Subject: Small pneumatic rotary table for our catalogue

We sell air components from a catalogue to small workshops and builders of special machines. Many ask for a compact pneumatic rotary table that turns a light gripper or workpiece between two end positions. We expect to sell 3,000 a year.

The table swings 90 degrees, and the user must be able to set each end 5 degrees either way. With air on, it should have no rotary play at either end. It should give 0.3 N m at 0.5 MPa and 0.42 N m at 0.7 MPa. The payload is a 0.3 kg disc, 80 mm across, turned in 0.3 s. A bare table should turn in 0.07 s. The tool face must carry 40 N sideways and 30 N pushed straight in.

Supply is filtered air at 0.15 to 0.7 MPa, and the unit must move at the lowest pressure. Proof pressure is 1.05 MPa, and the surroundings are at 5 to 60 °C. Users have their own valve and speed controls.

Please keep it within 95 mm long, 60 by 50 mm across and 300 g, without fittings or switches. Both M5 air ports and the end adjustment must be on one face, with room for round fittings 9 mm across.

Customers' tooling has four M4 screws on a 30 mm circle, a 16 mm centring spigot and a 3 mm pin. Their machines hold such units with two M4 bolts 29 mm apart, put through from the side, or on a plate bored 42 mm with four M4 screws on a 36 mm square.

Users add two magnetic switches, 15.9 to 16.4 mm long and gripped by their ends. They must be able to set each one round the axis by hand. The table's angle should be readable by eye to 5 degrees.

---

**What the swing asks of the stops**

The disc has an inertia of ½ × 0.3 × 0.04² = 2.4 × 10⁻⁴ kg m². If it speeds up all the way through a 0.3 s swing, it arrives at 10.5 rad/s with 0.013 J. Accelerating it takes under 0.01 N m, so the stops are the hard part of this load case.

The bare table arrives at 45 rad/s after 0.07 s. Its aluminium rim has about 8 × 10⁻⁶ kg m²; with the parts behind it, the energy is about 0.01 J. I design the stops for 0.013 J.

I take 24 kN/mm as the stiffness of the stop. The peak force is then √(2 × 0.013 × 24 × 10⁶) = 790 N. The air adds 0.66 N m / 7 mm = 94 N, or 140 N with the end set 5 degrees further in, where the arm is 4.7 mm. I use 900 N, still to be confirmed by test; at that inner setting it is about 930 N.

**A vane or a rack**

A rack and pinion would need a bore of about 14 mm with a pinion of 5 mm radius. That bore would lie about 5 to 19 mm from the axis, across the M4 bolts at 14.5 mm, so it would need a length of its own. It also adds a gear mesh. A single vane is round, sits on the axis and drives the table 1:1.

The chamber has a 21 mm bore, an 8 mm hub and a length of 20 mm. The torque at 0.5 MPa is 0.5 × 20 × (10.5² − 4²) / 2 = 0.47 N m, which leaves 0.17 N m for seal friction. A 16 mm chamber would give 0.38 N m, and friction of 0.10 N m would leave only 0.28 N m of the 0.3 asked. A 24 mm bore would need only 15 mm of length. But the housing screws stand on a 29 mm circle, and the inner edges of their holes are 12.85 mm from the axis. A 24 mm chamber with a 1 mm lip already reaches 13 mm, so the joint seal could not pass inside the screws.

**Keeping the blow out of the vane**

The vane could strike the fixed sector at each end. The blow would then cross the shaft coupling, and the coupling's play would show at the table. Instead, a steel lever is fast to the table and meets two M5 set screws from the port face.

At a 7 mm arm, 900 N makes 6.3 N m. With the end set 5 degrees further out, the lever's corner meets the screw 8.1 mm from the centre line, which makes 7.3 N m. Three M2.5 screws at about 2 kN each grip the lever with 3 × 2 kN × 0.15 × 10.8 mm = 9.7 N m. A 3 mm spring pin backs them up.

The vane shaft ends in a 3 mm tang that floats in a slot of the lever. At 0.66 N m the peak pressure on the tang is about 42 MPa. The slot has 1.4 degrees of play each way, but this lies between motor and stop, where the air takes it up.

The sector leaves the vane 3 degrees of free travel beyond the full adjustment, so the two never meet while the screws are within their range.

**One bearing for the table, two for the vane**

If the table sat on the vane shaft, the stop force would act 5 mm ahead of the front shaft bearing, with the rear one 30 mm behind it. The front bearing would see 900 × 35 / 30 = 1,050 N, too much for a 5 × 13 mm bearing.

The table therefore has its own double-row angular contact bearing, 20 × 32 × 10 mm. Two single-row 6804 bearings would be 14 mm long. I estimate 1,040 N on its rear row at a stop, against 2,400 N permitted. The 40 N side load acts 19.5 mm ahead of the bearing's middle and makes only 0.78 N m.

A steel retainer clamps the outer ring, and table and lever clamp the inner ring. Each ring stands 0.25 mm out of its seat, so it is always nipped.

Two 695 bearings carry the air's side load on the rotor. At mid-stroke and 0.7 MPa this is 0.7 × 20 × 14.5 = 203 N, or 102 N each, against a static rating of about 430 N. The shaft shoulders stand 0.25 mm clear, so the vane centres itself between its end seals.

**Closing and sealing the chamber**

The chamber is a cartridge of two turned aluminium halves. They meet 8.5 mm from the rear floor, with an O-ring in the joint. This keeps the front half short enough for a drill to reach its air inlets past the lip. A nitrile seal is moulded on the stainless vane shaft, and a nitrile frame surrounds the moulded sector. Both are squeezed 0.15 mm; more squeeze would cost starting torque.

At proof pressure the full joint area would push with 1.05 × π/4 × 24.6² = 500 N. Three M3 screws hold with about 1 kN each.

Air enters the M5 ports, turns along the axis, crosses two small O-rings into the front half and reaches the chamber behind the sector. No tube or hose lies inside.

**A body round other people's bolts**

The body is a 44 mm square block, 26 mm long, with a 42 mm pilot at each end. The M4 through holes pass 0.85 mm outside the 22.8 mm central passage. The host's pattern and the passage thus fix each other.

The body is sawn from an extruded profile in 6061-T6, then turned, drilled and anodised. At 3,000 a year I prefer this to a casting, whose pores could leak between the air ways.

The two halves and the table are turned from the same alloy. The lever is 42CrMo4; the hardening it needs to take the blows isn't in the model yet. A rubber cap covers a pocket from which a needle can grease the stops.

**Switches that turn round the axis**

A magnet on the rear shaft end swings inside a closed resin barrel. Two carriers ride on the barrel, each held by a screw into a steel block under a ring groove. One screw lets the user turn a carrier and lock it.

A wedge block in each carrier closes by 0.5 mm, for switches of 15.9 to 16.4 mm. Fully shut, the jaws stand 19.7 − 3.8 = 15.9 mm apart, so the shortest switch is touched but not gripped. These resin pieces are injection-moulded in PBT-GF30; their undercuts and ramps would need many cuts if machined. The unit has no wiring of its own, and the switch cables stay on the fixed side.

**Assembly and service**

1. The main bearing and its retainer go in from the front, then the table. The lever follows from behind and is screwed tight.
2. The vane cartridge is closed on the bench with two M2 screws. It slides in from behind with vane and table at mid-stroke, tang into slot and flange onto a dowel.
3. The stop screws, magnet lever, switch base and carriers follow.

For new seals, the switch unit and three M3 screws come off and the cartridge slides out. The table and its bearing stay in place.

**Check against the brief**

- **Torque, 0.3 and 0.42 N m:** to be tested. The air gives 0.47 and 0.66 N m before friction. If friction reaches the 0.13 N m given below, 0.34 and 0.53 N m are left.
- **Start at 0.15 MPa:** to be tested. The air gives 0.14 N m, and I estimate 0.09 N m to break away, 0.13 at worst. This is the thinnest margin in the design; if the unit sticks, the seals' squeeze must come down.
- **Disc in 0.3 s, bare table in 0.07 s:** the torque is ample; the stops are to be tested. The user's speed controls must keep any load within 0.013 J.
- **40 N and 30 N:** met by the main bearing. 40 N and 0.78 N m are under a tenth of a stop's 900 N and 8.6 N m, so a row sees about 100 N, plus the 30 N, of its 2,400 N.
- **Swing and adjustment:** met, 90 degrees with 5 either way at each end.
- **No rotary play at the ends:** met with air on. Vented, the table can be turned by hand.
- **Proof pressure:** to be tested. The chamber wall is 1 mm at the edge pockets, with a hoop stress of 1.05 × 10.5 / 1 = 11 MPa. Behind the joint seal only 0.55 mm of metal is left at the M3 holes.
- **5 to 60 °C:** to be tested, chiefly seal friction when cold. The shaft bearings stay tight: their 0.025 mm press, at least 0.011 mm with tolerances, loses about 0.006 mm at 60 °C.
- **Size:** met, 89.5 mm long (limit 95) and 54 by 44 mm across (limit 60 by 50), or 54.7 mm with a stop screw at its outer setting.
- **Mass:** met, about 265 g of 300 g.
- **Ports and adjustment on one face:** met. The ports are 10.4 mm apart, so larger fittings than 9 mm soon foul each other.
- **Tooling and mounting patterns:** met. One hole in the port face holds a blanking screw, which comes out for bolting through from there.
- **Switches:** setting by hand is met, with a screwdriver. The grip on a 15.9 mm switch is missed; the wedge block needs more closing travel before release. The field at the switch is to be tested, since the magnet lies about 2 mm from the switch's middle.
- **Scale:** met, with a tick every 2 degrees.
- **3,000 a year:** the processes suit it; not costed.

design.py (build123d, millimetres) builds the pieces and their assembly, and ends with product, the parts list, where each made piece names the folder of its shop programs. Its other words: bodies: what moves as one, the first standing still; joins: how the copies of a body hold; joints: a tree, each at 0 in the pose drawn; flexible: thin and springy; stops: copies that meet at the end of a range; order: each copy with the way it comes from, and how far; show: about six seconds of the product at work; stands: false if it is held, hung or bolted down; mounted: what a wall, door or bench holds; in_place: wound, tied or threaded where it sits; yearly: how many are made in a year; spec: the ratings, loads, sizes and flows of such a product; drives: what moves each axis; tools: tool points with their payload; tolerances: datums, sizes and fits that matter, by piece. Part 1 of 2:

FILE: design.py
"""Pneumatic rotary table, vane type, size 3: one vane, 90 degrees, with switch unit."""
from math import acos, asin, atan2, cos, degrees, radians, sin, tan

from build123d import *


# The unit's frame: z runs along the axis from the block's rear face toward the table, x out of the port face.

# ---- General
EDGE, BREAK = 0.3, 0.2  # lead-in, edge break
SEAT_ROOT_R = 0.2  # at most, where the main bearing seats on the table and the front housing in the body
PILOT_PLAY = 0.03  # off a spigot in its H8 seat
SLIP_PLAY = 0.01  # off a journal in its bearing
MOULD_PLAY = 0.2
DRAFT = 0.6
PITCH = {2: 0.4, 2.5: 0.45, 3: 0.5, 4: 0.7, 5: 0.8}
CLEARANCE = {2: 2.4, 2.5: 2.9, 3: 3.3}

# ---- Body
BLOCK_W, BLOCK_L, BLOCK_CHAMFER = 44, 26, 1.5
LINE_X, LINE_DEPTH = -10, 0.4  # vee line along both side faces
PILOT_D, COLLAR_L, PILOT_END = 42, 2, 29  # collar and boss, 42 h9
BOSS_D, BOSS_END = 41, 33.5
MOUNT_D, MOUNT_SPAN, MOUNT_Z = 4.5, 29, 10  # through holes for M4 bolts
MOUTH_D = 5.6
LOCATE_D, LOCATE_Z = 3, 21.7  # 3 H9
LOCATE_DEPTH = 3.5
END_M, END_SQUARE, END_THREAD, END_DEPTH, END_PIN = 4, 36, 6, 7.2, (-19.2, 13.2)  # to bolt either end face to a plate
PORT_M, PORT_SPAN, PORT_Z = 5, 10.4, 5  # M5 x 0.8 air ports, for fittings under 9.5 across
PORT_THREAD, PORT_DEPTH = 4.8, 6.2
FEED_D, FEED_DEPTH = 2, 8.8
ADJUST_M, ADJUST_L, ADJUST_SPAN, ADJUST_Z = 5, 25, 14, 15.5
ADJUST_THREAD, ADJUST_DEPTH, ADJUST_TIP_D = 17, 18.5, 3.5
NUT_AF, NUT_H, NUT_TURNS = 8, 4.7, (30, 42)
PLUG_SINK = 0.6  # black screw in the lower mounting hole; it is taken out to bolt through
PLUG_L = 4
CAP_L, CAP_W, CAP_H, CAP_R, CAP_Z = 15, 5.8, 1.2, 2.3, 22.9
WINDOW_L, WINDOW_W, WINDOW_DEPTH, CAP_STEM, CAP_GRIP = 11, 3.2, 3.6, 3, 0.2
GREASE_D, GREASE_L, GREASE_SLANT = 2, 13.2, 42
RECESS_Z, CUP_ROOM_D, CUP_ROOM_Z, PASSAGE_D, LEVER_ROOM_D, LEVER_ROOM_Z = 1.5, 24, 7.4, 22.8, 26, 12.7
DOWEL_D, DOWEL_L, DOWEL_DEPTH, DOWEL_SOCKET, DOWEL_PLAY, DOWEL_ANGLE = 2, 6, 4, 2.5, 0.2, 180  # clocks the vane motor

# ---- Table and its bearing
TABLE_D, TABLE_H, TABLE_GAP = 41, 10.5, 0.5
TABLE_Z = BOSS_END + TABLE_GAP
RIM_LINE_Z, RIM_LINE_DEPTH = 6.3, 0.15
RIM_LINE_W = 0.4  # the narrowest blade
TICK_STEP, TICK_DEPTH = 2, 0.15
TICK_LENGTHS = {90: 3.1, 10: 2.6, TICK_STEP: 2}  # every so many degrees: length
INDEX_L = 3.5
TOOL_M, TOOL_CIRCLE, TOOL_ANGLES, TOOL_THREAD, TOOL_DEPTH = 4, 30, (45, 135, 225, 315), 7, 8.3
CENTRE_D, CENTRE_DEPTH, TOOL_PIN_DEPTH = 16, 3, 5  # 16 H9 and 3 H9
MAIN_BORE, MAIN_D, MAIN_W, MAIN_RING_D, MAIN_Z = 20, 32, 10, 24.2, 20  # bearing 3804, two rows back to back
MAIN_RELIEF_D, MAIN_RELIEF_Z, SHOULDER_D = 29, 19.4, 23
NIP = 0.25  # a clamped ring stands this far out of its seat
RETAINER_T, RETAINER_ROOM_D, OUTER_CIRCLE, OUTER_ANGLES = 1.5, 39.4, 35.4, (45, 165, 285)
SMALL_M, SMALL_L, SMALL_THREAD, SMALL_DEPTH = 2, 6, 5.3, 6.2  # screws inside

# ---- Vane motor: 0.5 MPa x 20 x (10.5^2 - 4^2) / 2 = 0.47 N m, 0.34 after the worst seal friction
# The greased seals break away at 0.09 N m (friction 0.15), 0.13 at worst; 0.15 MPa gives 0.14.
HOUSING_D, HOUSING_L, SEAM = 34, 14, 0.3
SCREW_CIRCLE, HOUSING_M = 29, 3
HOUSING_SCREW_L, HOUSING_THREAD, HOUSING_DEPTH = 18, 5.3, 7.5
POCKET_W, POCKET_DEPTH, POCKET_ROOT = 6.5, 3.9, 11.5
SCREW_ANGLES, LUG_ANGLES = (0, 120, 240), (60, 180, 300)
TIE_ANGLES, TIE_W, TIE_DEPTH = (90, 270), 4.4, 2.2  # screws that close the cartridge
BORE_D, HUB_D, CHAMBER_L, FLOOR_T = 21, 8, 20, 1.5
REAR_DEPTH = 8.5  # the rear half's share of the chamber; the inlets are drilled past the front half's lip, so that half stays short
LEAD, LEAD_L = 0.3, 0.9  # lead-in at both mouths of the chamber; a nib on each seal fills the vee that they leave
SPIGOT_D, LIP_D, CUP_D, STEP_D, STEP_Z, NOSE_D = 24.6, 23, 23.6, 22, 3, 15
CORD, GLAND_W, GLAND_H, SHAFT_GLAND_H = 1, 1.4, 0.8, 0.85  # O-rings are squeezed 20%, on the shaft 15%
# The joint seal slides over a ramp on the front half's lip, then under one in the rear half's mouth, both to ISO 3601-2.
JOINT_GLAND_W, JOINT_RAMP_L, JOINT_RAMP_ANGLE, JOINT_CREST_R, JOINT_TOE_R = 2, 0.7, 18, 0.5, 0.1
SHAFT_D, TRACK_D, TRACK_NOSE_D, THROAT_D, THROAT_L = 5, 6, 5.5, 6.2, 0.8
END_FLOAT = 0.25  # both shoulders stand clear of the bearings, so the vane centres itself between its end beads
BACKUP_D, BACKUP_T, BACKUP_RELIEF_D, BACKUP_RELIEF = 12.8, 0.8, 10.8, 0.2
BEARING_D, BEARING_W, BEARING_RING_D, BEARING_PRESS = 13, 4, 7.6, 0.025  # 695ZZ, still tight at 60 C
AIR_D, AIR_R, AIR_DEPTH, INLET_D, AIR_SLANT = 1.5, 14.5, 1.3, 1.3, 17
TRANSFER_BORE, TRANSFER_SEAT_D = 1.8, 3.75  # the seat grips its ring
BLADE_T, BLADE_ROOT_R, LINING, SQUEEZE = 3, 4.2, 1, 0.15  # vane and sector seals are 60 Shore A
JACKET_T, JACKET_FROM, JACKET_GAP, BEAD_W, BEAD_LAND = 4.8, 6, 0.2, 1.8, 0.6
SECTOR_GAP, SECTOR_HUB_GAP, SECTOR_AIRWAY, SECTOR_POST_W = 0.15, 0.3, 0.9, 5
SEAL_GROOVE_W, SEAL_H, SEAL_STRETCH, SEAL_KEY_D, SEAL_KEY_R = 2.3, 1.4, 0.05, 1.6, 7.7
FRONT_PEG_D, REAR_PEG_D, PEG_L, PEG_DEPTH, PEG_R, PEG_ANGLES = 2.6, 2.2, 1.3, 1.4, 8, (60, -60)
CORE_D, CORE_R, CORE_WEB, CORE_ANGLES = 2.6, 6.9, 2, (33, 84, -33, -84)
FLAT_X, TAIL_L = 2, 9.5

REAR_FACE_Z = -COLLAR_L - HOUSING_L
REAR_FLOOR_Z = REAR_FACE_Z + FLOOR_T
FRONT_FLOOR_Z = REAR_FLOOR_Z + CHAMBER_L
CHAMBER_Z = REAR_FLOOR_Z + CHAMBER_L / 2
BACKUP_Z = THROAT_L + GLAND_W  # these from a chamber floor outward
BEARING_Z = BACKUP_Z + BACKUP_T
NOSE_Z = BEARING_Z + BEARING_W
REAR_RIM_Z = FLOOR_T + SEAM - HOUSING_L
LIP_Z = REAR_DEPTH - CHAMBER_L
FLANGE_Z0, FLANGE_Z1 = -COLLAR_L - FRONT_FLOOR_Z, RECESS_Z - FRONT_FLOOR_Z
AIR_ANGLE = degrees(asin(PORT_SPAN / 2 / AIR_R))
AIR_ANGLES, INLET_L = (-AIR_ANGLE, AIR_ANGLE), AIR_R - BORE_D / 2 + 0.5
INLETS = [Rot(0, 0, a) * Pos(AIR_R, 0, FLANGE_Z1 - AIR_DEPTH) * Rot(0, -90 - AIR_SLANT, 0) * Pos(0, 0, INLET_L) for a in AIR_ANGLES]
BLADE_R, BLADE_L = BORE_D / 2 - LINING, CHAMBER_L - 2 * LINING
GLAND_D = TRACK_D + 2 * SHAFT_GLAND_H
JOINT_RAMP_H = JOINT_RAMP_L * tan(radians(JOINT_RAMP_ANGLE))
JOINT_SHOULDER_Z = LIP_Z + JOINT_GLAND_W

# ---- Stop lever: it is fast to the table, so the air presses the table itself against the adjusters.
SWING, TRIM, OVERRUN = 90, 5, 3  # stroke, adjustment at each end, the vane's free travel beyond
LEVER_D, LEVER_Z, LEVER_T, STOP_X, LEVER_NOSE, LEVER_ROOT_R, LEVER_PILOT = 22.4, 13.5, 5, 7, 3.5, 0.5, 3
LEVER_M, LEVER_SCREW_L, LEVER_THREAD, LEVER_DEPTH, LEVER_CIRCLE, LEVER_WELL_D = 2.5, 8, 6.6, 7.6, 13.2, 4.9
DRIVE_D, DRIVE_L, DRIVE_R, DRIVE_DEPTH, DRIVE_WALL, DRIVE_SLIT = 3, 12, 6.5, 6, 0.6, 0.36  # spring pin ISO 8752
# The shaft's tang floats in the lever's greased slot: 0.66 N m is 42 MPa on its two flats.
TANG_T, TANG_END, TANG_PLAY, TANG_FLOAT, SLOT_MOUTH_D = 3, 20, 0.1, 0.4, 6.4
HUB_END = MAIN_Z + LEVER_PILOT + NIP - TABLE_Z
LEVER_FACE = MAIN_Z - LEVER_Z
LEVER_L, SLOT_L, LEVER_WELL = LEVER_FACE + LEVER_PILOT, TANG_END - LEVER_Z, LEVER_T + LEVER_M  # the screws' heads pass beside the adjusters
SHAFT_FRONT = TANG_END - CHAMBER_Z
SHAFT_REAR = -CHAMBER_L / 2 - NOSE_Z - TAIL_L
STOP_CORNER = acos(2 * STOP_X / LEVER_D)
TRIM_IN = STOP_X - (STOP_X - (ADJUST_SPAN - ADJUST_TIP_D) / 2 * sin(radians(TRIM))) / cos(radians(TRIM))  # the tip's edge on the lever's face
TRIM_OUT = LEVER_D / 2 * cos(STOP_CORNER - radians(TRIM)) - STOP_X  # the lever's corner on the tip
LEVER_TURN = SWING / 2  # from the scale's zero

# ---- Switch unit; lengths run rearward from the underside of the base's flange
BASE_D, BASE_T, BASE_GAP = 33.4, 3.9, 0.1
NOTCH_W, NOTCH_DEPTH, NOTCH_ROOT = 5.5, 2.5, 12.1
BASE_SCREW_L = 10
BARREL_D, BARREL_END, GROOVE_W, NECK_D = 18, 19.4, 4, 8.6
BARREL_WALL, RAIL_D, RAIL_L, POST_D, POST_END, POST_HOLE_D = 1.3, 15, 1.5, 5.5, 25.2, 1.75
HOLLOW_R, HOLLOW_W, HOLLOW_ARC, HOLLOW_DEPTH = 13.9, 2.6, 70, 2.2
RING_L, COVER_D, COVER_T, COVER_GAP, BEVEL_W, BEVEL_H = 2.5, 18.6, 3, 0.5, 2, 1.4
SERRATIONS, SERRATION_DEPTH = 72, 0.25
COVER_SCREW_D, COVER_SCREW_L = 2.2, 8
CARRIER_L, CARRIER_W, CARRIER_TOP, CARRIER_WAIST, CARRIER_SLANT = 24.5, 11.6, 15.2, 12.3, 28
CARRIER_FOOT, CARRIER_STEP_L, CARRIER_STEP = 8, 8.4, 0.8
CARRIER_ANGLES = (3, -141)
SEAT_FROM, SEAT_TO, SEAT_DEPTH, SEAT_R = 1, 22.6, 1, 0.9
JAW_H, JAW_BLEND, FIXED_JAW, SLIDING_JAW = 0.9, 0.5, (19.7, 21.4), (2.3, 3.8)
CLAMP_END, CLAMP_GAP, CLAMP_SCREW_X = 11.9, 0.5, 4.2
# 100 N in the clamp screw gives 40 N between the jaws, which hold a switch of 15.9 to 16.4 with 20 N.
CLAMP_TRAVEL, RAMP_X, RIB_SPAN, RIB_W, RIB_H = 0.5, 2.2, 6.2, 1.5, 1
CARRIER_M, CARRIER_SCREW_X, WELL_D, WELL_DEPTH = 2.5, 17.9, 6.2, 2.3
CARRIER_SCREW_L, CLAMP_SCREW_L, CLAMP_NUT_AF, CLAMP_NUT_H, CLAMP_ROOF = 8, 5, 5, 1.25, 1.1
CORING_SPAN, CORING_L, CORING_W, CORING_TOP = 7, 2, 4, 11.5
HOLDER_L, HOLDER_W, HOLDER_FOOT = 7.6, 7.2, 4
MAGNET_D, MAGNET_L, MAGNET_R = 3, 5, 4.9  # about 6 mT along a switch, at its middle
ARM_HUB_D, ARM_R, ARM_W, ARM_L, ARM_SOCKET, SET_SCREW_L = 8.6, 7.25, 5, 6.5, 5.3, 5
FRONT_FLAT, REAR_FLAT, SET_SCREW_Z = LEVER_Z - CHAMBER_Z - 2 * END_FLOAT, SHAFT_REAR + ARM_L, ARM_SOCKET / 2
BASE_Z = REAR_FACE_Z - BASE_GAP
CARRIER_Z = BASE_Z - BASE_T - BASE_GAP
RING_D = BARREL_D - 2 * (BARREL_END - BASE_T) * tan(radians(DRAFT))
MAGNET_ANGLE = sum(CARRIER_ANGLES) / 2 + 180  # from the vane: at mid-stroke it stands between the carriers


def polar(r, angle):
    return r * cos(radians(angle)), r * sin(radians(angle))


def on_circle(d, angles):
    return [polar(d / 2, a) for a in angles]


def pair(span, z):
    return [(-span / 2, z), (span / 2, z)]


def lean(height):
    return height * tan(radians(DRAFT))


def contour(*corners):
    """(radius, z) points of a turned outline from corners (diameter, z) or (diameter, z, chamfer)."""
    at = [Vector(c[0] / 2, c[1]) for c in corners]
    points = []
    for k, corner in enumerate(corners):
        points += [at[k] + (at[n] - at[k]).normalized() * corner[2] for n in (k - 1, k + 1)] if len(corner) > 2 else [at[k]]
    return [(p.X, p.Y) for p in points]


def half_section(outside, inside=(), rounds=()):
    """The sketch to revolve about z; both outlines run the same way along the axis. rounds: (corner, radius)."""
    with BuildSketch(Plane.XZ) as section:
        with BuildLine():
            Polyline(*outside, *reversed(inside), close=True)
        make_face()
        for corner, radius in rounds:
            fillet(section.vertices().sort_by_distance((*corner, 0))[0], radius)
    return section.sketch


def hole(d, depth, mouth=0, flat=False):
    """A drilled hole from z = 0 down, with its countersink and the drill's point."""
    sink = [(mouth, 0), (d, (d - mouth) / 2)] if mouth else [(d, 0)]
    with BuildPart() as cutter:
        revolve(half_section(contour((0, 0), *sink, (d, -depth), (0, -depth - (0 if flat else 0.3 * d)))), Axis.Z)
    return cutter.part


def tapped(m, thread, depth, mouth=0):
    return hole(m, thread, mouth, flat=True) + hole(m - PITCH[m], depth)


def reamed(d, depth):
    """A blind reamed hole; its drill is 0.2 smaller and goes 0.6 deeper."""
    return hole(d, depth, d + 2 * EDGE, flat=True) + hole(round(d - 0.2, 1), depth + 0.6)


def edge_pockets(root, width, angles):
    """Round-ended pockets from the radius root out through a rim."""
    with BuildSketch() as pockets:
        with Locations(*[Rot(0, 0, a) * Pos(root + 1.5 * width, 0) for a in angles]):
            SlotOverall(3 * width, width)
    return pockets.sketch


def tick(d, length):
    """An engraved line on a rim of diameter d, at +x, from z = 0 up."""
    with BuildPart() as cutter:
        with BuildSketch(), Locations((d / 2, 0)):
            RegularPolygon(TICK_DEPTH, 4)
        extrude(amount=length)
    return cutter.part


def tick_length(angle):
    return next(length for step, length in TICK_LENGTHS.items() if angle % step == 0)


def block_face(angle):
    """A long face of the block, 0 for the port face: x across it, y along the axis."""
    return Rot(0, 0, angle) * Plane.YZ.offset(BLOCK_W / 2).location


def block_outline():
    h, c = BLOCK_W / 2, BLOCK_W / 2 - BLOCK_CHAMFER
    side = [(h, c), (c, h), (LINE_X + LINE_DEPTH, h), (LINE_X, h - LINE_DEPTH), (LINE_X - LINE_DEPTH, h), (-c, h), (-h, c)]
    return side + [(x, -y) for x, y in reversed(side)]


END_HOLES = [*pair(END_SQUARE, END_SQUARE / 2), *pair(-END_SQUARE, -END_SQUARE / 2)]
DOWEL_AT = polar(SCREW_CIRCLE / 2, DOWEL_ANGLE)
GREASE_WAY = Pos(BLOCK_W / 2, 0, CAP_Z) * Rot(0, 90 - GREASE_SLANT, 0)

# ---- Turned outlines, each from the piece's +z end downward
RETAINER_FLOOR = MAIN_Z + MAIN_W - NIP
BOSS_OUTSIDE = contour((BOSS_D - 2 * BREAK, BOSS_END), (BOSS_D, BOSS_END - BREAK), (BOSS_D, PILOT_END + BREAK), (PILOT_D, PILOT_END - EDGE), (PILOT_D, BLOCK_L))
COLLAR_OUTSIDE = contour((PILOT_D, 0), (PILOT_D, EDGE - COLLAR_L), (PILOT_D - 2 * EDGE, -COLLAR_L))
BOSS_INSIDE = contour((RETAINER_ROOM_D, BOSS_END), (RETAINER_ROOM_D, RETAINER_FLOOR), (MAIN_D, RETAINER_FLOOR, EDGE), (MAIN_D, MAIN_Z),
                      (MAIN_RELIEF_D, MAIN_Z), (MAIN_RELIEF_D, MAIN_RELIEF_Z), (LEVER_ROOM_D, MAIN_RELIEF_Z), (LEVER_ROOM_D, LEVER_ROOM_Z), (PASSAGE_D, LEVER_ROOM_Z))
COLLAR_INSIDE = contour((PASSAGE_D, CUP_ROOM_Z + 0.6), (CUP_ROOM_D, CUP_ROOM_Z), (CUP_ROOM_D, RECESS_Z), (HOUSING_D, RECESS_Z),
                        (HOUSING_D, EDGE - COLLAR_L), (HOUSING_D + 2 * EDGE, -COLLAR_L))

TABLE_RIM = contour((TABLE_D - 2 * EDGE, TABLE_H), (TABLE_D, TABLE_H - EDGE))
TABLE_HUB = contour((TABLE_D, 0.1), (TABLE_D - 0.2, 0), (SHOULDER_D, 0), (SHOULDER_D, MAIN_Z + MAIN_W - TABLE_Z), (MAIN_BORE - SLIP_PLAY, MAIN_Z + MAIN_W - TABLE_Z),
                    (MAIN_BORE - SLIP_PLAY, HUB_END + EDGE), (MAIN_BORE - SLIP_PLAY - 2 * EDGE, HUB_END))
HUB_ROUNDS = [(((MAIN_BORE - SLIP_PLAY) / 2, MAIN_Z + MAIN_W - TABLE_Z), SEAT_ROOT_R)]
TABLE_INSIDE = contour((CENTRE_D + 2 * EDGE, TABLE_H), (CENTRE_D, TABLE_H - EDGE), (CENTRE_D, TABLE_H - CENTRE_DEPTH), (0, TABLE_H - CENTRE_DEPTH))

NOSE_OUTSIDE = contour((NOSE_D - 2 * EDGE, NOSE_Z), (NOSE_D, NOSE_Z - EDGE), (NOSE_D, STEP_Z), (STEP_D, STEP_Z, EDGE), (STEP_D, FLOOR_T))
NOSE_INSIDE = contour((BEARING_D + 2 * EDGE, NOSE_Z), (BEARING_D - BEARING_PRESS, NOSE_Z - EDGE), (BEARING_D - BEARING_PRESS, BACKUP_Z),
                      (GLAND_D, BACKUP_Z, BREAK), (GLAND_D, THROAT_L), (THROAT_D, THROAT_L))
MOUTH_RAMP = contour((SPIGOT_D, REAR_RIM_Z + JOINT_RAMP_L), (SPIGOT_D + 2 * JOINT_RAMP_H, REAR_RIM_Z))
LIP_RAMP = contour((LIP_D, LIP_Z + JOINT_RAMP_L), (LIP_D - 2 * JOINT_RAMP_H, LIP_Z))
MOUTH_ROUNDS, LIP_ROUNDS = ([(crest, JOINT_CREST_R), (toe, JOINT_TOE_R)] for crest, toe in (MOUTH_RAMP, LIP_RAMP))
REAR_OUTSIDE = contour((HOUSING_D - 2 * BREAK, FLOOR_T), (HOUSING_D, FLOOR_T - BREAK), (HOUSING_D, REAR_RIM_Z + BREAK), (HOUSING_D - 2 * BREAK, REAR_RIM_Z))
REAR_INSIDE = contour((THROAT_D, 0), (BORE_D, 0), (BORE_D, LEAD_L - REAR_DEPTH), (BORE_D + 2 * LEAD, -REAR_DEPTH), (SPIGOT_D, -REAR_DEPTH)) + MOUTH_RAMP
FRONT_CUP = contour((CUP_D - 2 * EDGE, FLOOR_T), (CUP_D, FLOOR_T - EDGE), (CUP_D, FLANGE_Z1), (HOUSING_D - PILOT_PLAY, FLANGE_Z1, EDGE), (HOUSING_D - PILOT_PLAY, FLANGE_Z0))
CUP_ROUNDS = [((CUP_D / 2, FLANGE_Z1), SEAT_ROOT_R)]
FRONT_SPIGOT = contour((SPIGOT_D - PILOT_PLAY, FLANGE_Z0), (SPIGOT_D - PILOT_PLAY, JOINT_SHOULDER_Z, BREAK), (LIP_D, JOINT_SHOULDER_Z)) + LIP_RAMP
FRONT_INSIDE = contour((THROAT_D, 0), (BORE_D, 0), (BORE_D, LIP_Z + LEAD_L), (BORE_D + 2 * LEAD, LIP_Z))

BACKUP_OUTSIDE = contour((BACKUP_D, BACKUP_T), (BACKUP_D, 0))
BACKUP_INSIDE = contour((BACKUP_RELIEF_D + 2 * BACKUP_RELIEF, BACKUP_T), (BACKUP_RELIEF_D, BACKUP_T - BACKUP_RELIEF), (THROAT_D, BACKUP_T - BACKUP_RELIEF), (THROAT_D, 0))
LEVER_OUTSIDE = contour((MAIN_BORE - SLIP_PLAY - 2 * EDGE, LEVER_L), (MAIN_BORE - SLIP_PLAY, LEVER_L - EDGE), (MAIN_BORE - SLIP_PLAY, LEVER_FACE),
                        (LEVER_D, LEVER_FACE), (LEVER_D, 0))
LEVER_INSIDE = contour((SLOT_MOUTH_D, LEVER_L), (SLOT_MOUTH_D, SLOT_L), (0, SLOT_L), (0, 0))
RING_BORE = SHAFT_D + 0.1


def shaft_end(end):
    """Journal and seal track, from the tip of the shaft to the vane."""
    way, journal = (1 if end > 0 else -1), SHAFT_D - SLIP_PLAY
    shoulder = way * (CHAMBER_L / 2 + BEARING_Z - END_FLOAT)
    return contour((journal - 2 * EDGE, end), (journal, end - way * EDGE), (journal, shoulder), (TRACK_NOSE_D, shoulder), (TRACK_D, way * (CHAMBER_L / 2 + BACKUP_Z)),
                   (TRACK_D, way * BLADE_L / 2))


FRONT_END, REAR_END = shaft_end(SHAFT_FRONT), shaft_end(SHAFT_REAR)


# ---- Fixed pieces
def make_body():
    """Extruded block with collar and bearing boss; it carries the ports, the stops and the mounting holes."""
    crossing = (BLOCK_W - MOUNT_SPAN) / 2
    open_hole, plugged_hole = pair(MOUNT_SPAN, MOUNT_Z)
    with BuildPart() as body:
        with BuildSketch():
            Polygon(*block_outline(), align=None)
        extrude(amount=BLOCK_L)
        revolve(half_section([(0, BOSS_END), *BOSS_OUTSIDE, *COLLAR_OUTSIDE, (0, -COLLAR_L)]), Axis.Z)
        revolve(half_section([(0, BOSS_END), *BOSS_INSIDE, *COLLAR_INSIDE, (0, -COLLAR_L)]), Axis.Z, mode=Mode.SUBTRACT)
        # Mounting and locating holes of the sides and the foot
        for angle in (90, 180, 270):
            with Locations(block_face(angle)):
                with Locations(open_hole, plugged_hole):
                    add(hole(MOUNT_D, BLOCK_W - crossing, MOUTH_D), mode=Mode.SUBTRACT)
                with Locations((0, LOCATE_Z)):
                    add(reamed(LOCATE_D, LOCATE_DEPTH), mode=Mode.SUBTRACT)
        # Threads and a locating hole round each pilot
        for z, turn in ((0, 180), (BLOCK_L, 0)):
            with Locations((0, 0, z)):
                with Locations(*END_HOLES):
                    add(tapped(END_M, END_THREAD, END_DEPTH, END_M + 2 * EDGE), rotation=(turn, 0, 0), mode=Mode.SUBTRACT)
                with Locations(END_PIN):
                    add(reamed(LOCATE_D, LOCATE_DEPTH), rotation=(turn, 0, 0), mode=Mode.SUBTRACT)
        # Port face
        with Locations(block_face(0)):
            with Locations(open_hole):
                add(hole(MOUNT_D, crossing, MOUTH_D), mode=Mode.SUBTRACT)
            with Locations(plugged_hole):
                add(hole(ADJUST_M, crossing + 0.5, MOUTH_D, flat=True), mode=Mode.SUBTRACT)
            with Locations(*pair(PORT_SPAN, PORT_Z)):
                add(tapped(PORT_M, PORT_THREAD, PORT_DEPTH, MOUTH_D), mode=Mode.SUBTRACT)
                add(hole(FEED_D, FEED_DEPTH), mode=Mode.SUBTRACT)
            with Locations(*pair(ADJUST_SPAN, ADJUST_Z)):
                add(tapped(ADJUST_M, ADJUST_THREAD, ADJUST_DEPTH, MOUTH_D), mode=Mode.SUBTRACT)
        # The cap's pocket; from it a way for a grease needle passes behind the bearing to the adjusters' tips
        with BuildSketch(Plane(block_face(0))), Locations((0, CAP_Z)):
            SlotOverall(WINDOW_L, WINDOW_W)
        extrude(amount=-WINDOW_DEPTH, mode=Mode.SUBTRACT)
        with Locations(GREASE_WAY):
            add(hole(GREASE_D, GREASE_L), mode=Mode.SUBTRACT)
        # Index for the table's scale
        with Locations((0, 0, BOSS_END - INDEX_L)):
            add(tick(BOSS_D, INDEX_L), mode=Mode.SUBTRACT)
        # Floor of the rear recess: dowel, housing screws, air ways and the seats of their seals
        with Locations((*DOWEL_AT, RECESS_Z)):
            add(reamed(DOWEL_D, DOWEL_DEPTH), rotation=(180, 0, 0), mode=Mode.SUBTRACT)
        with Locations((0, 0, RECESS_Z)), Locations(*on_circle(SCREW_CIRCLE, SCREW_ANGLES)):
            add(tapped(HOUSING_M, HOUSING_THREAD, HOUSING_DEPTH), rotation=(180, 0, 0), mode=Mode.SUBTRACT)
        with Locations((0, 0, RECESS_Z)), Locations(*on_circle(2 * AIR_R, AIR_ANGLES)):
            add(hole(TRANSFER_SEAT_D, GLAND_H, flat=True) + hole(AIR_D, PORT_Z - RECESS_Z), rotation=(180, 0, 0), mode=Mode.SUBTRACT)
        with Locations((0, 0, RETAINER_FLOOR)), Locations(*on_circle(OUTER_CIRCLE, OUTER_ANGLES)):
            add(tapped(SMALL_M, SMALL_THREAD, SMALL_DEPTH), mode=Mode.SUBTRACT)
    return body.part


def peg_holes(peg):
    with BuildPart() as cutter, Locations(*on_circle(2 * PEG_R, PEG_ANGLES)):
        add(hole(peg + MOULD_PLAY, PEG_DEPTH, flat=True), rotation=(180, 0, 0))
    return cutter.part


def make_rear_housing():
    """Rear half of the vane chamber; z = 0 on the chamber's floor, the bearing toward +z."""
    pocket_floor = FLOOR_T - POCKET_DEPTH
    with BuildPart() as housing:
        revolve(half_section(NOSE_OUTSIDE + REAR_OUTSIDE, NOSE_INSIDE + REAR_INSIDE, MOUTH_ROUNDS), Axis.Z)
        extrude(Pos(0, 0, pocket_floor) * edge_pockets(POCKET_ROOT, POCKET_W, SCREW_ANGLES + LUG_ANGLES), POCKET_DEPTH, mode=Mode.SUBTRACT)
        with Locations(*on_circle(SCREW_CIRCLE, SCREW_ANGLES)):
            Hole(CLEARANCE[HOUSING_M] / 2)
        with Locations((0, 0, pocket_floor)), Locations(*on_circle(SCREW_CIRCLE, LUG_ANGLES)):
            add(tapped(SMALL_M, SMALL_THREAD, SMALL_DEPTH), mode=Mode.SUBTRACT)
        with Locations((0, 0, REAR_RIM_Z)), Locations(*on_circle(SCREW_CIRCLE, TIE_ANGLES)):
            add(tapped(SMALL_M, SMALL_THREAD, SMALL_DEPTH), rotation=(180, 0, 0), mode=Mode.SUBTRACT)
        add(peg_holes(REAR_PEG_D), mode=Mode.SUBTRACT)
    return housing.part


def make_front_housing():
    """Front half of the chamber, sunk in the body; z = 0 on the chamber's floor, the bearing toward +z."""
    with BuildPart() as housing:
        revolve(half_section(NOSE_OUTSIDE + FRONT_CUP + FRONT_SPIGOT, NOSE_INSIDE + FRONT_INSIDE, CUP_ROUNDS + LIP_ROUNDS), Axis.Z)
        extrude(Pos(0, 0, FLANGE_Z1) * edge_pockets((SCREW_CIRCLE - TIE_W) / 2, TIE_W, TIE_ANGLES), -TIE_DEPTH, mode=Mode.SUBTRACT)
        with Locations(*on_circle(SCREW_CIRCLE, SCREW_ANGLES)):
            Hole(CLEARANCE[HOUSING_M] / 2)
        with Locations(*on_circle(SCREW_CIRCLE, TIE_ANGLES)):
            Hole(CLEARANCE[SMALL_M] / 2)
        with Locations((*DOWEL_AT, FLANGE_Z1)):
            add(hole(DOWEL_D + DOWEL_PLAY, DOWEL_SOCKET, flat=True), mode=Mode.SUBTRACT)
        # Each air way enters the flange's face and meets an inlet that is drilled aslant from inside the chamber
        with Locations((0, 0, FLANGE_Z1)), Locations(*on_circle(2 * AIR_R, AIR_ANGLES)):
            add(hole(AIR_D, AIR_DEPTH), mode=Mode.SUBTRACT)
        with Locations(*INLETS):
            add(hole(INLET_D, INLET_L), mode=Mode.SUBTRACT)
        add(peg_holes(FRONT_PEG_D), mode=Mode.SUBTRACT)
    return housing.part


def seal_window(stretch=0):
    """What the sector's seal is stretched round; a notch in its rear end takes the seal one way only."""
    rubber = 2 * (SEAL_H - SQUEEZE + stretch)
    with BuildSketch(Plane.XZ) as window:
        with Locations(((BORE_D + HUB_D) / 4, 0)):
            Rectangle((BORE_D - HUB_D) / 2 - rubber, CHAMBER_L - rubber)
        with Locations((SEAL_KEY_R, (rubber - CHAMBER_L) / 2)):
            Circle(SEAL_KEY_D / 2, mode=Mode.SUBTRACT)
    return window.sketch


def bead(root):
    """A rubber blade from the radius root to the chamber's wall, bevelled to a narrow land, with its nib at the joint."""
    tip, half, joint = BORE_D / 2 + SQUEEZE, CHAMBER_L / 2 + SQUEEZE, REAR_DEPTH - CHAMBER_L / 2
    with BuildPart() as blade:
        with BuildSketch(Plane.XZ):
            Polygon((root, -half), (tip, -half), (tip, joint - LEAD_L), (tip + LEAD, joint), (tip, joint + LEAD_L), (tip, half), (root, half), align=None)
        extrude(amount=BEAD_W / 2, both=True)
        chamfer(blade.edges().filter_by(Axis.Y, reverse=True), (BEAD_W - BEAD_LAND) / 2)
    return blade.part


def make_sector():
    """Fills the chamber outside the vane's swing; air passes along its back from each inlet."""
    half = (CHAMBER_L - MOULD_PLAY) / 2
    with BuildPart() as sector:
        with BuildSketch():
            Circle(BORE_D / 2 - SECTOR_GAP)
            Rectangle(BORE_D, SECTOR_POST_W, align=(Align.MIN, Align.CENTER), mode=Mode.INTERSECT)
            Circle(BORE_D / 2 - SECTOR_AIRWAY)
            Circle(HUB_D / 2 + SECTOR_HUB_GAP, mode=Mode.SUBTRACT)
            reach = SWING / 2 + TRIM + OVERRUN
            with Locations(((JACKET_T / 2 + JACKET_GAP) / sin(radians(reach)), 0)):
                Polygon((0, 0), polar(2 * BORE_D, 180 - reach), polar(2 * BORE_D, 180 + reach), align=None, mode=Mode.SUBTRACT)
        extrude(amount=half, taper=DRAFT)
        with Locations((0, 0, CORE_WEB / 2)), Locations(*on_circle(2 * CORE_R, CORE_ANGLES)):
            Cone(CORE_D / 2 - lean(half), CORE_D / 2, half, align=(Align.CENTER, Align.CENTER, Align.MIN), mode=Mode.SUBTRACT)
        # Seal groove all round the post
        with BuildPart(mode=Mode.SUBTRACT):
            with BuildSketch():
                Rectangle(2 * BORE_D, SEAL_GROOVE_W)
            extrude(amount=half, taper=-DRAFT)
            window = seal_window().bounding_box()
            with BuildSketch(), Locations((window.center().X, 0)):
                Rectangle(window.size.X + lean(half), SECTOR_POST_W)
            extrude(amount=window.max.Z, taper=DRAFT, mode=Mode.SUBTRACT)
        mirror(about=Plane.XY)
        with Locations((SEAL_KEY_R, 0, window.min.Z)):
            Cylinder(SEAL_KEY_D / 2, SEAL_GROOVE_W, rotation=(90, 0, 0), mode=Mode.SUBTRACT)
        # The front pegs are too thick for the rear half's holes
        for side, peg in ((1, FRONT_PEG_D), (-1, REAR_PEG_D)):
            with BuildSketch(Plane.XY.offset(side * half)), Locations(*on_circle(2 * PEG_R, PEG_ANGLES)):
                Circle(peg / 2)
            extrude(amount=side * PEG_L)
        ends = sector.edges().group_by(Axis.Z)
        chamfer(ends[0] + ends[-1], EDGE)
    return sector.part


def make_sector_seal():
    """Rubber frame that seals on the bore, both floors and the shaft's hub."""
    with BuildPart() as seal:
        add(bead(HUB_D / 2 - SQUEEZE))
        extrude(seal_window(SEAL_STRETCH), BEAD_W, both=True, mode=Mode.SUBTRACT)
    return seal.part


def make_backup_ring():
    """Closes a shaft seal's gland; relieved so that only the bearing's outer ring bears on it."""
    with BuildPart() as ring:
        revolve(half_section(BACKUP_OUTSIDE, BACKUP_INSIDE), Axis.Z)
    return ring.part


def make_outer_retainer():
    with BuildPart() as retainer:
        with BuildSketch():
            Circle(RETAINER_ROOM_D / 2 - MOULD_PLAY)
            Circle(MAIN_RELIEF_D / 2, mode=Mode.SUBTRACT)
            add(edge_pockets((OUTER_CIRCLE - CLEARANCE[SMALL_M]) / 2, CLEARANCE[SMALL_M], OUTER_ANGLES), mode=Mode.SUBTRACT)
        extrude(amount=RETAINER_T)
    return retainer.part


def make_cap():
    """Rubber cap of the grease way; z = 0 on the port face."""
    with BuildPart() as cap:
        with BuildSketch():
            RectangleRounded(CAP_L, CAP_W, CAP_R)
        extrude(amount=CAP_H)
        fillet(cap.edges().group_by(Axis.Z)[-1], 0.5)
        with BuildSketch():
            SlotOverall(WINDOW_L + 2 * CAP_GRIP, WINDOW_W + 2 * CAP_GRIP)
        extrude(amount=-CAP_STEM)
        chamfer(cap.edges().group_by(Axis.Z)[0], 0.5)
    return cap.part


# ---- Turning pieces
def make_table():
    """Graduated table; z = 0 under its rim, the scale's zero at +x."""
    above, below, root = RIM_LINE_Z + RIM_LINE_W / 2, RIM_LINE_Z - RIM_LINE_W / 2, TABLE_D - 2 * RIM_LINE_DEPTH
    line = contour((TABLE_D, above), (root, above), (root, below), (TABLE_D, below))
    with BuildPart() as table:
        revolve(half_section([*reversed(TABLE_INSIDE), *TABLE_RIM, *line, *TABLE_HUB, (0, HUB_END)], rounds=HUB_ROUNDS), Axis.Z)
        # Tool face
        with Locations((0, 0, TABLE_H)):
            with Locations(*on_circle(TOOL_CIRCLE, TOOL_ANGLES)):
                add(tapped(TOOL_M, TOOL_THREAD, TOOL_DEPTH, TOOL_M + 2 * EDGE), mode=Mode.SUBTRACT)
            with Locations((TOOL_CIRCLE / 2, 0)):
                add(reamed(LOCATE_D, TOOL_PIN_DEPTH), mode=Mode.SUBTRACT)
        # Hub
        with Locations(Pos(0, 0, HUB_END) * Rot(0, 0, LEVER_TURN)):
            with Locations((-DRIVE_R, 0)):
                add(hole(DRIVE_D, DRIVE_DEPTH, DRIVE_D + 2 * EDGE), rotation=(180, 0, 0), mode=Mode.SUBTRACT)
            with Locations(*on_circle(LEVER_CIRCLE, SCREW_ANGLES)):
                add(tapped(LEVER_M, LEVER_THREAD, LEVER_DEPTH), rotation=(180, 0, 0), mode=Mode.SUBTRACT)
        # Scale
        for length in TICK_LENGTHS.values():
            with Locations(*[Rot(0, 0, a) for a in range(0, 360, TICK_STEP) if tick_length(a) == length]):
                add(tick(TABLE_D, length), mode=Mode.SUBTRACT)
    return table.part


def vane_section():
    with BuildSketch() as section:
        Rectangle(BLADE_R, BLADE_T, align=(Align.MIN, Align.CENTER))
        Circle(HUB_D / 2)
        fillet(section.vertices().filter_by(lambda v: 0 < v.X < HUB_D / 2), BLADE_ROOT_R)
    return section.sketch


def make_vane_shaft():
    """Double-ended shaft with its vane at +x; z = 0 in the middle of the chamber."""
    corner = (Align.MIN, Align.CENTER, Align.MIN)
    with BuildPart() as shaft:
        revolve(half_section([(0, SHAFT_FRONT), *FRONT_END, *reversed(REAR_END), (0, SHAFT_REAR)]), Axis.Z)
        extrude(vane_section(), BLADE_L / 2, both=True)
        # Tang for the stop lever, and a flat for the magnet lever's set screw
        with Locations((0, 0, FRONT_FLAT)), PolarLocations(TANG_T / 2, 2):
            Box(SHAFT_D, SHAFT_D, LEVER_L, align=corner, mode=Mode.SUBTRACT)
        with Locations((FLAT_X, 0, SHAFT_REAR)):
            Box(SHAFT_D, SHAFT_D, ARM_L, align=corner, mode=Mode.SUBTRACT)
    return shaft.part


def make_vane_seal():
    """Nitrile moulded on the vane: a jacket, a bead along its three edges, and a ring at each end of the hub."""
    with BuildPart() as seal:
        add(bead(0))
        Cylinder(HUB_D / 2, CHAMBER_L + 2 * SQUEEZE)
        with BuildSketch():
            Circle(BORE_D / 2 - JACKET_GAP)
            with Locations((JACKET_FROM, 0)):
                Rectangle(BORE_D, JACKET_T, align=(Align.MIN, Align.CENTER), mode=Mode.INTERSECT)
        extrude(amount=CHAMBER_L / 2 - JACKET_GAP, both=True)
        extrude(vane_section(), BLADE_L / 2, both=True, mode=Mode.SUBTRACT)
        Hole(TRACK_D / 2)
    return seal.part


def stop_faces(reach):
    """Corners of the two stop faces and the nose between them; each face meets its adjuster squarely at one end of the swing."""
    far = Vector(STOP_X, reach).rotate(Axis.Z, LEVER_TURN)
    nose = (STOP_X - LEVER_NOSE * cos(radians(LEVER_TURN))) / sin(radians(LEVER_TURN))
    return [(far.X, far.Y), (LEVER_NOSE, nose), (LEVER_NOSE, -nose), (far.X, -far.Y)]


def make_stop_lever():
    """Centred in the main bearing, whose inner ring it clamps, and pinned and screwed to the table; z = 0 on its rear face."""
    faces = stop_faces(LEVER_D)
    with BuildPart() as lever:
        revolve(half_section(LEVER_OUTSIDE, LEVER_INSIDE), Axis.Z)
        with BuildPart(mode=Mode.SUBTRACT) as cut:
            with BuildSketch():
                Polygon(*faces, (LEVER_D, -LEVER_D), (LEVER_D, LEVER_D), align=None)
            extrude(amount=LEVER_T)
            fillet(cut.edges().group_by(Axis.Z)[-1], LEVER_ROOT_R)
        # Slot for the shaft's tang
        with BuildSketch():
            Circle((SHAFT_D + TANG_FLOAT) / 2)
            Rectangle(TANG_T + TANG_PLAY, LEVER_D, mode=Mode.INTERSECT)
        extrude(amount=SLOT_L, mode=Mode.SUBTRACT)
        Cone(SLOT_MOUTH_D / 2, 0, SLOT_MOUTH_D / 2 * tan(radians(30)), align=(Align.CENTER, Align.CENTER, Align.MIN), mode=Mode.SUBTRACT)
        with Locations(*on_circle(LEVER_CIRCLE, SCREW_ANGLES)):
            Hole(CLEARANCE[LEVER_M] / 2)
            add(hole(LEVER_WELL_D, LEVER_WELL, flat=True), rotation=(180, 0, 0), mode=Mode.SUBTRACT)
        with Locations((-DRIVE_R, 0)):
            add(hole(DRIVE_D, LEVER_L, DRIVE_D + 2 * EDGE), rotation=(180, 0, 0), mode=Mode.SUBTRACT)
    return lever.part


def make_magnet_lever(drilled=True):
    """Seats on the shaft's rear end and swings the magnet under the middle of the switch seats; z = 0 on its front face."""
    with BuildPart() as lever:
        with BuildSketch():
            Rectangle(ARM_R, ARM_W, align=(Align.MIN, Align.CENTER))
            Circle(ARM_R, mode=Mode.INTERSECT)
            Circle(ARM_HUB_D / 2)
            with Locations(polar(MAGNET_R / 2, -MAGNET_ANGLE)):
                SlotCenterToCenter(MAGNET_R, 2 * (ARM_R - MAGNET_R), rotation=-MAGNET_ANGLE)
        extrude(amount=ARM_L, taper=DRAFT)
        add(hole(RING_BORE, ARM_SOCKET, RING_BORE + 2 * EDGE, flat=True), rotation=(180, 0, 0), mode=Mode.SUBTRACT)
        with Locations((*polar(MAGNET_R, -MAGNET_ANGLE), ARM_L)):
            add(hole(MAGNET_D + 0.1, MAGNET_L, flat=True), mode=Mode.SUBTRACT)
        if drilled:
            with Locations(Pos(ARM_R, 0, SET_SCREW_Z) * Rot(0, 90, 0)):
                add(hole(SMALL_M, ARM_R, flat=True), mode=Mode.SUBTRACT)
    return lever.part


# ---- Switch unit
def make_switch_base():
    """Flange with three lugs, and the barrel that the carriers ride on; its rim is one rail of their ring groove."""
    bore, deck, seat = BARREL_D - 2 * BARREL_WALL, BARREL_END - RAIL_L, STEP_Z - FLOOR_T + MOULD_PLAY
    ceiling = deck - BARREL_WALL
    section = contour((0, POST_END), (POST_D - 2 * lean(POST_END - deck), POST_END, EDGE), (POST_D, deck, EDGE), (RAIL_D, deck), (RAIL_D, BARREL_END),
                      (RING_D, BARREL_END, BREAK), (BARREL_D, BASE_T), (BASE_D - 2 * lean(BASE_T), BASE_T, BREAK), (BASE_D, 0),
                      (STEP_D + MOULD_PLAY, 0), (STEP_D + MOULD_PLAY, seat), (bore, seat, 0.5), (bore - 2 * lean(ceiling - seat), ceiling, 0.5), (0, ceiling))
    with BuildPart() as base:
        revolve(half_section(section), Axis.Z)
        with BuildSketch(Plane.XY.rotated((180, 0, 0))):
            add(edge_pockets(POCKET_ROOT + MOULD_PLAY, POCKET_W - MOULD_PLAY, LUG_ANGLES))
            Circle(BASE_D / 2, mode=Mode.INTERSECT)
        extrude(amount=POCKET_DEPTH + BASE_GAP, taper=DRAFT)
        extrude(Pos(0, 0, BASE_T) * edge_pockets(NOTCH_ROOT, NOTCH_W, LUG_ANGLES), -NOTCH_DEPTH, mode=Mode.SUBTRACT)
        with Locations(*on_circle(SCREW_CIRCLE, LUG_ANGLES)):
            Hole(CLEARANCE[SMALL_M] / 2)
        # The flange is cored between the lugs
        with BuildSketch():
            for angle in SCREW_ANGLES:
                with BuildLine(mode=Mode.PRIVATE):
                    arc = CenterArc((0, 0), HOLLOW_R, angle - HOLLOW_ARC / 2, HOLLOW_ARC)
                SlotArc(arc, HOLLOW_W)
        extrude(amount=HOLLOW_DEPTH, mode=Mode.SUBTRACT)
        with Locations((0, 0, POST_END)):
            add(hole(POST_HOLE_D, POST_END - deck, COVER_SCREW_D + 0.2, flat=True), mode=Mode.SUBTRACT)
    return base.part


def make_end_cover():
    """Closes the ring groove and gives it its second rail; z = 0 at the groove's edge."""
    top, seat, foot = RING_L + COVER_T, POST_END - BARREL_END - GROOVE_W, MOULD_PLAY - GROOVE_W - RAIL_L
    socket, screw = POST_D + MOULD_PLAY, COVER_SCREW_D + 0.3
    section = contour((POST_D + 2 * lean(top), top), (COVER_D - 2 * BEVEL_W, top), (COVER_D, top - BEVEL_H, 0.4), (COVER_D, RING_L), (RING_D, RING_L), (RING_D, 0, BREAK),
                      (RAIL_D, 0), (RAIL_D, RING_L), (NECK_D, RING_L, EDGE), (NECK_D - 2 * lean(RING_L - foot), foot), (socket, foot, EDGE),
                      (socket - 2 * lean(seat - foot), seat), (screw, seat), (screw, seat + BARREL_WALL), (POST_D, seat + BARREL_WALL))
    bevel = Plane((COVER_D / 2 - BEVEL_W, 0, top), x_dir=(0, 1, 0), z_dir=(BEVEL_W, 0, -BEVEL_H))
    with BuildPart() as serration:
        with BuildSketch(bevel.offset(-0.6)):
            RegularPolygon(SERRATION_DEPTH, 4)
        extrude(amount=BEVEL_W + EDGE)
    with BuildPart() as cover:
        revolve(half_section(section), Axis.Z)
        with PolarLocations(0, SERRATIONS, 180 / SERRATIONS):
            add(serration.part, mode=Mode.SUBTRACT)
    return cover.part


# Carrier, clamp block and holding block: x runs rearward along the barrel's axis, z outward from it.
def flank_y(z, sunk=0):
    return CARRIER_W / 2 - sunk - (CARRIER_WAIST - z) * tan(radians(CARRIER_SLANT))


def keel(x0, x1, sunk):
    """A length of the carrier's wedge-shaped underside, its flanks sunk by so much."""
    with BuildPart() as wedge:
        for z in (CARRIER_WAIST, CARRIER_FOOT):
            with BuildSketch(Plane.XY.offset(z)), Locations(((x0 + x1) / 2, 0)):
                Rectangle(x1 - x0 - 2 * lean(CARRIER_WAIST - z), 2 * flank_y(z, sunk))
        loft(ruled=True)
    return wedge.part


def jaw(x0, x1, back):
    """A ridge across both switch seats, square toward the switch and blended at its back (0: at x0, -1: at x1)."""
    with BuildPart() as ridge:
        add(keel(x0, x1, SEAT_DEPTH - JAW_H))
        fillet(ridge.faces().sort_by(Axis.X)[back].edges().filter_by(Axis.Y, reverse=True), JAW_BLEND)
    return ridge.part


def wedge_ribs(play=0):
    """Two guide ribs on the clamp block's back, or with play their grooves in the carrier; their front ends are 45 degree ramps."""
    high, end = RIB_H + play / 2, CLAMP_END - CLAMP_GAP + play
    with BuildPart() as ribs:
        for side in (-1, 1):
            with BuildSketch(Plane.XZ.offset(side * RIB_SPAN / 2)), Locations((0, CARRIER_WAIST)):
                Polygon((RAMP_X, 0), (end, 0), (end, high), (RAMP_X + high, high), align=None)
            extrude(amount=(RIB_W + play) / 2, both=True)
    return ribs.part


def arch(x0, x1, rounded):
    """An opening right across under the carrier's waist, with so many of its upper corners rounded."""
    with BuildPart() as opening:
        with BuildSketch(Plane.XZ) as side:
            Polygon((x0 - lean(CARRIER_WAIST), 0), (x1 + lean(CARRIER_WAIST), 0), (x1, CARRIER_WAIST), (x0, CARRIER_WAIST), align=None)
            fillet(side.vertices().group_by(Axis.Y)[-1].sort_by(Axis.X)[:rounded], SEAT_R)
        extrude(amount=CARRIER_W, both=True)
    return opening.part


def saddle(play=0):
    """The barrel and the end cover as a carrier meets them."""
    end = BARREL_END - BASE_T - BASE_GAP
    step, over = end + GROOVE_W + RING_L - EDGE, COVER_D + 2 * COVER_GAP
    section = contour((0, -BASE_GAP), (BARREL_D + 2 * play, -BASE_GAP), (RING_D + 2 * play, end), (RING_D + 2 * play, step), (over, step), (over, CARRIER_L + 1), (0, CARRIER_L + 1))
    with BuildPart() as barrel:
        revolve(Rot(0, 90, 0) * half_section(section), Axis.X)
    return barrel.part

def make_switch_carrier():
    """Rides on the barrel and takes one switch, in its left or its right flank."""
    with BuildPart() as carrier:
        add(keel(0, CARRIER_L, 0))
        add(arch(SEAT_FROM, SEAT_TO, 2), mode=Mode.SUBTRACT)
        add(keel(CLAMP_END + CLAMP_GAP, CARRIER_L - 1, SEAT_DEPTH))
        add(jaw(*FIXED_JAW, -1))
        with BuildSketch(Plane.XY.offset(CARRIER_WAIST)):
            Rectangle(CARRIER_L, CARRIER_W, align=(Align.MIN, Align.CENTER))
        extrude(amount=CARRIER_TOP - CARRIER_WAIST, taper=DRAFT)
        with Locations((0, 0, CARRIER_TOP)):
            Box(2 * CARRIER_STEP_L, 2 * CARRIER_W, 2 * CARRIER_STEP, mode=Mode.SUBTRACT)
        fillet(carrier.edges().filter_by(Axis.X).filter_by(lambda e: e.center().Z > CARRIER_WAIST + 1), 0.4)
        add(saddle(), mode=Mode.SUBTRACT)
        # Cored on both sides of its screw
        with BuildSketch(Plane.XY.offset(CARRIER_FOOT)), Locations((CARRIER_SCREW_X, 0)), Locations(*pair(CORING_SPAN, 0)):
            SlotOverall(CORING_W, CORING_L, rotation=90)
        extrude(amount=CORING_TOP - CARRIER_FOOT, taper=DRAFT, mode=Mode.SUBTRACT)
        with Locations((CARRIER_SCREW_X, 0, CARRIER_TOP)):
            add(hole(WELL_D, WELL_DEPTH, WELL_D + 2 * EDGE, flat=True), mode=Mode.SUBTRACT)
            Hole(CLEARANCE[CARRIER_M] / 2)
        with Locations((CLAMP_SCREW_X, 0, CARRIER_TOP)):
            Hole(CLEARANCE[CARRIER_M] / 2)
        add(wedge_ribs(MOULD_PLAY), mode=Mode.SUBTRACT)
    return carrier.part


def make_clamp_block():
    """Front half of the switch seats, drawn shut: its screw draws it up the ramps, which drive its jaws rearward onto the switch."""
    pocket = CLAMP_NUT_AF + MOULD_PLAY
    with BuildPart() as block:
        add(keel(SEAT_FROM + SEAT_R, CLAMP_END, SEAT_DEPTH))
        add(jaw(*SLIDING_JAW, 0))
        add(wedge_ribs())
        with Locations((0, 0, CLAMP_TRAVEL)):
            add(saddle(BASE_GAP), mode=Mode.SUBTRACT)
        # Nut and screw stay where they are as the block slides
        with BuildSketch(), Locations((CLAMP_SCREW_X + CLAMP_TRAVEL, 0)):
            RegularPolygon(pocket / 2, 6, major_radius=False)
            Rectangle(CLAMP_SCREW_X, pocket, align=(Align.MAX, Align.CENTER))
        extrude(amount=CARRIER_WAIST - CLAMP_ROOF, mode=Mode.SUBTRACT)
        with BuildSketch(), Locations((CLAMP_SCREW_X + CLAMP_TRAVEL / 2, 0)):
            SlotCenterToCenter(CLAMP_TRAVEL, CLEARANCE[CARRIER_M])
        extrude(amount=CARRIER_WAIST, mode=Mode.SUBTRACT)
    return block.part


def make_holding_block(drilled=True):
    """The carrier's nut: it lies under both rails of the ring groove, and the screw draws it up against them."""
    with BuildPart() as block:
        with BuildSketch(Plane.YZ):
            Circle(RAIL_D / 2)
            with Locations((0, HOLDER_FOOT)):
                Rectangle(HOLDER_W, RAIL_D, align=(Align.CENTER, Align.MIN), mode=Mode.INTERSECT)
            Circle(NECK_D / 2 + MOULD_PLAY, mode=Mode.SUBTRACT)
        extrude(amount=HOLDER_L / 2, both=True)
        if drilled:
            Hole(CARRIER_M / 2)
    return block.part


# ---- Standard parts
def shank(m, length):
    return [(m, 0), (m, 0.12 * m - length), (0.76 * m, -length), (0, -length)]


def make_cap_screw(m, length):
    """ISO 4762."""
    head, key = {2: (3.8, 1.5), 2.5: (4.5, 2), 3: (5.5, 2.5)}[m]
    with BuildPart() as screw:
        revolve(half_section(contour((0, m), (head, m, 0.1 * m), (head, 0), *shank(m, length))), Axis.Z)
        with BuildSketch(Plane.XY.offset(m)):
            RegularPolygon(key / 2, 6, major_radius=False)
        extrude(amount=-0.55 * m, mode=Mode.SUBTRACT)
    return screw.part


def make_pan_screw(m, length, pointed=False):
    """ISO 7045, or with a point a thread-forming screw for plastics."""
    head, high = {2: (4, 1.6), 2.2: (4.2, 1.8), 2.5: (5, 2.1)}[m]
    tail = [(m, 0), (m, 0.8 * m - length), (0.4, -length), (0, -length)] if pointed else shank(m, length)
    with BuildPart() as screw:
        revolve(half_section(contour((0, high), (head, high), (head, 0), *tail)), Axis.Z)
        fillet(screw.edges().filter_by(GeomType.CIRCLE).sort_by(Axis.Z)[-1], 0.55 * high)
        for plane in (Plane.XZ, Plane.YZ):
            with BuildSketch(plane):
                Polygon((-0.1 * head, 0.3 * high), (0.1 * head, 0.3 * high), (0.3 * head, high), (-0.3 * head, high), align=None)
            extrude(amount=0.06 * head, both=True, mode=Mode.SUBTRACT)
    return screw.part


def make_set_screw(m, length):
    """ISO 4026."""
    with BuildPart() as screw:
        revolve(half_section(contour((0, 0), (m, 0, 0.12 * m), *shank(m, length)[1:])), Axis.Z)
        with BuildSketch():
            RegularPolygon(m / 4, 6, major_radius=False)
        extrude(amount=-min(0.6 * m, length / 2), mode=Mode.SUBTRACT)
    return screw.part


def make_nut(m, flats, high):
    """ISO 4032, or thin ISO 4035."""
    corners, bevel = flats / cos(radians(30)) + 0.1, flats / 16
    with BuildPart() as nut:
        with BuildSketch():
            RegularPolygon(flats / 2, 6, major_radius=False)
        extrude(amount=high)
        revolve(half_section(contour((m, high), (flats - 0.1, high), (corners, high - bevel), (corners, bevel), (flats - 0.1, 0), (m, 0))), Axis.Z, mode=Mode.INTERSECT)
        chamfer(nut.edges().filter_by(GeomType.CIRCLE).group_by(SortBy.RADIUS)[0], 0.06 * m)
    return nut.part


def make_inner_ring(bore, d, width, corner):
    with BuildPart() as ring:
        revolve(half_section(contour((d, 0), (bore, 0, corner), (bore, width, corner), (d, width))), Axis.Z)
    return ring.part


def make_outer_ring(ring_d, d, width, corner):
    """With the balls and shields."""
    with BuildPart() as ring:
        revolve(half_section(contour((ring_d + 0.4, 0), (d, 0, corner), (d, width, corner), (ring_d + 0.4, width))), Axis.Z)
    return ring.part


def make_o_ring(bore):
    with BuildPart() as ring:
        Torus((bore + CORD) / 2, CORD / 2)
    return ring.part


def make_pin(d, length, corner):
    with BuildPart() as pin:
        revolve(half_section(contour((0, length), (d, length, corner), (d, 0, corner), (0, 0))), Axis.Z)
    return pin.part


def make_spring_pin():
    """ISO 8752 as fitted, from z = 0 down; its slit lies in the line of the load."""
    with BuildPart() as pin, Locations((0, 0, -DRIVE_L / 2)):
        Cylinder(DRIVE_D / 2, DRIVE_L)
        chamfer(pin.edges().filter_by(GeomType.CIRCLE), DRIVE_WALL, DRIVE_WALL / 2)
        Cylinder(DRIVE_D / 2 - DRIVE_WALL, DRIVE_L, mode=Mode.SUBTRACT)
        Box(DRIVE_SLIT, DRIVE_D, DRIVE_L, align=(Align.CENTER, Align.MAX, Align.CENTER), mode=Mode.SUBTRACT)
    return pin.part


# ---- Places: the unit lies on a side face, ports toward -y, with the table at port A's end of its swing
UNIT = Plane((0, 0, BLOCK_W / 2), x_dir=(0, -1, 0), z_dir=(1, 0, 0)).location
FLIP = Rot(180, 0, 0)
PORT_FACE = UNIT * block_face(0)
FRONT = UNIT * Pos(0, 0, FRONT_FLOOR_Z)
REAR = UNIT * Pos(0, 0, REAR_FLOOR_Z) * FLIP
BASE = UNIT * Pos(0, 0, BASE_Z) * FLIP
TABLE = UNIT * Rot(0, 0, -SWING)
LEVER = TABLE * Rot(0, 0, LEVER_TURN)
VANE = LEVER * Rot(0, 0, 180)
ARM = VANE * Pos(0, 0, CHAMBER_Z + SHAFT_REAR + ARM_SOCKET) * FLIP
CARRIERS = [UNIT * Rot(0, 0, a) * Pos(0, 0, CARRIER_Z) * Rot(0, 90, 0) for a in CARRIER_ANGLES]
ADJUSTERS = [PORT_FACE * Pos(*at) * Rot(0, 0, turn) for at, turn in zip(pair(ADJUST_SPAN, ADJUST_Z), NUT_TURNS)]


def point(place, x=0, y=0, z=0):
    return [round(v, 3) for v in (place * Pos(x, y, z)).position]


def way(place, x=0, y=0, z=1):
    return [round(v, 5) for v in (place * Pos(x, y, z)).position - place.position]


def copies(name, count):
    return [f"{name}-{k + 1}" for k in range(count)]


if __name__ == "__main__":
    small_screw, housing_screw = make_cap_screw(SMALL_M, SMALL_L), make_cap_screw(HOUSING_M, HOUSING_SCREW_L)
    base_screw, lever_screw = make_pan_screw(SMALL_M, BASE_SCREW_L), make_cap_screw(LEVER_M, LEVER_SCREW_L)
    carrier_screw, clamp_screw = make_pan_screw(CARRIER_M, CARRIER_SCREW_L), make_pan_screw(CARRIER_M, CLAMP_SCREW_L)
    adjuster, locknut, clamp_nut = make_set_screw(ADJUST_M, ADJUST_L), make_nut(ADJUST_M, NUT_AF, NUT_H), make_nut(CARRIER_M, CLAMP_NUT_AF, CLAMP_NUT_H)
    inner_ring, outer_ring = make_inner_ring(SHAFT_D, BEARING_RING_D, BEARING_W, BREAK), make_outer_ring(BEARING_RING_D, BEARING_D, BEARING_W, BREAK)
    shaft_seal, transfer_seal, backup_ring = make_o_ring(TRACK_D), make_o_ring(TRANSFER_BORE), make_backup_ring()
    carrier, clamp_block, holding_block = make_switch_carrier(), make_clamp_block(), make_holding_block()
    assembly = Compound(children=[
        UNIT * make_body(),  # Body-1
        PORT_FACE * Pos(0, CAP_Z) * make_cap(),  # Cap-1
        *[place * Pos(0, 0, STOP_X + ADJUST_L - BLOCK_W / 2) * adjuster for place in ADJUSTERS],  # Adjuster
        *[place * locknut for place in ADJUSTERS],  # Locknut
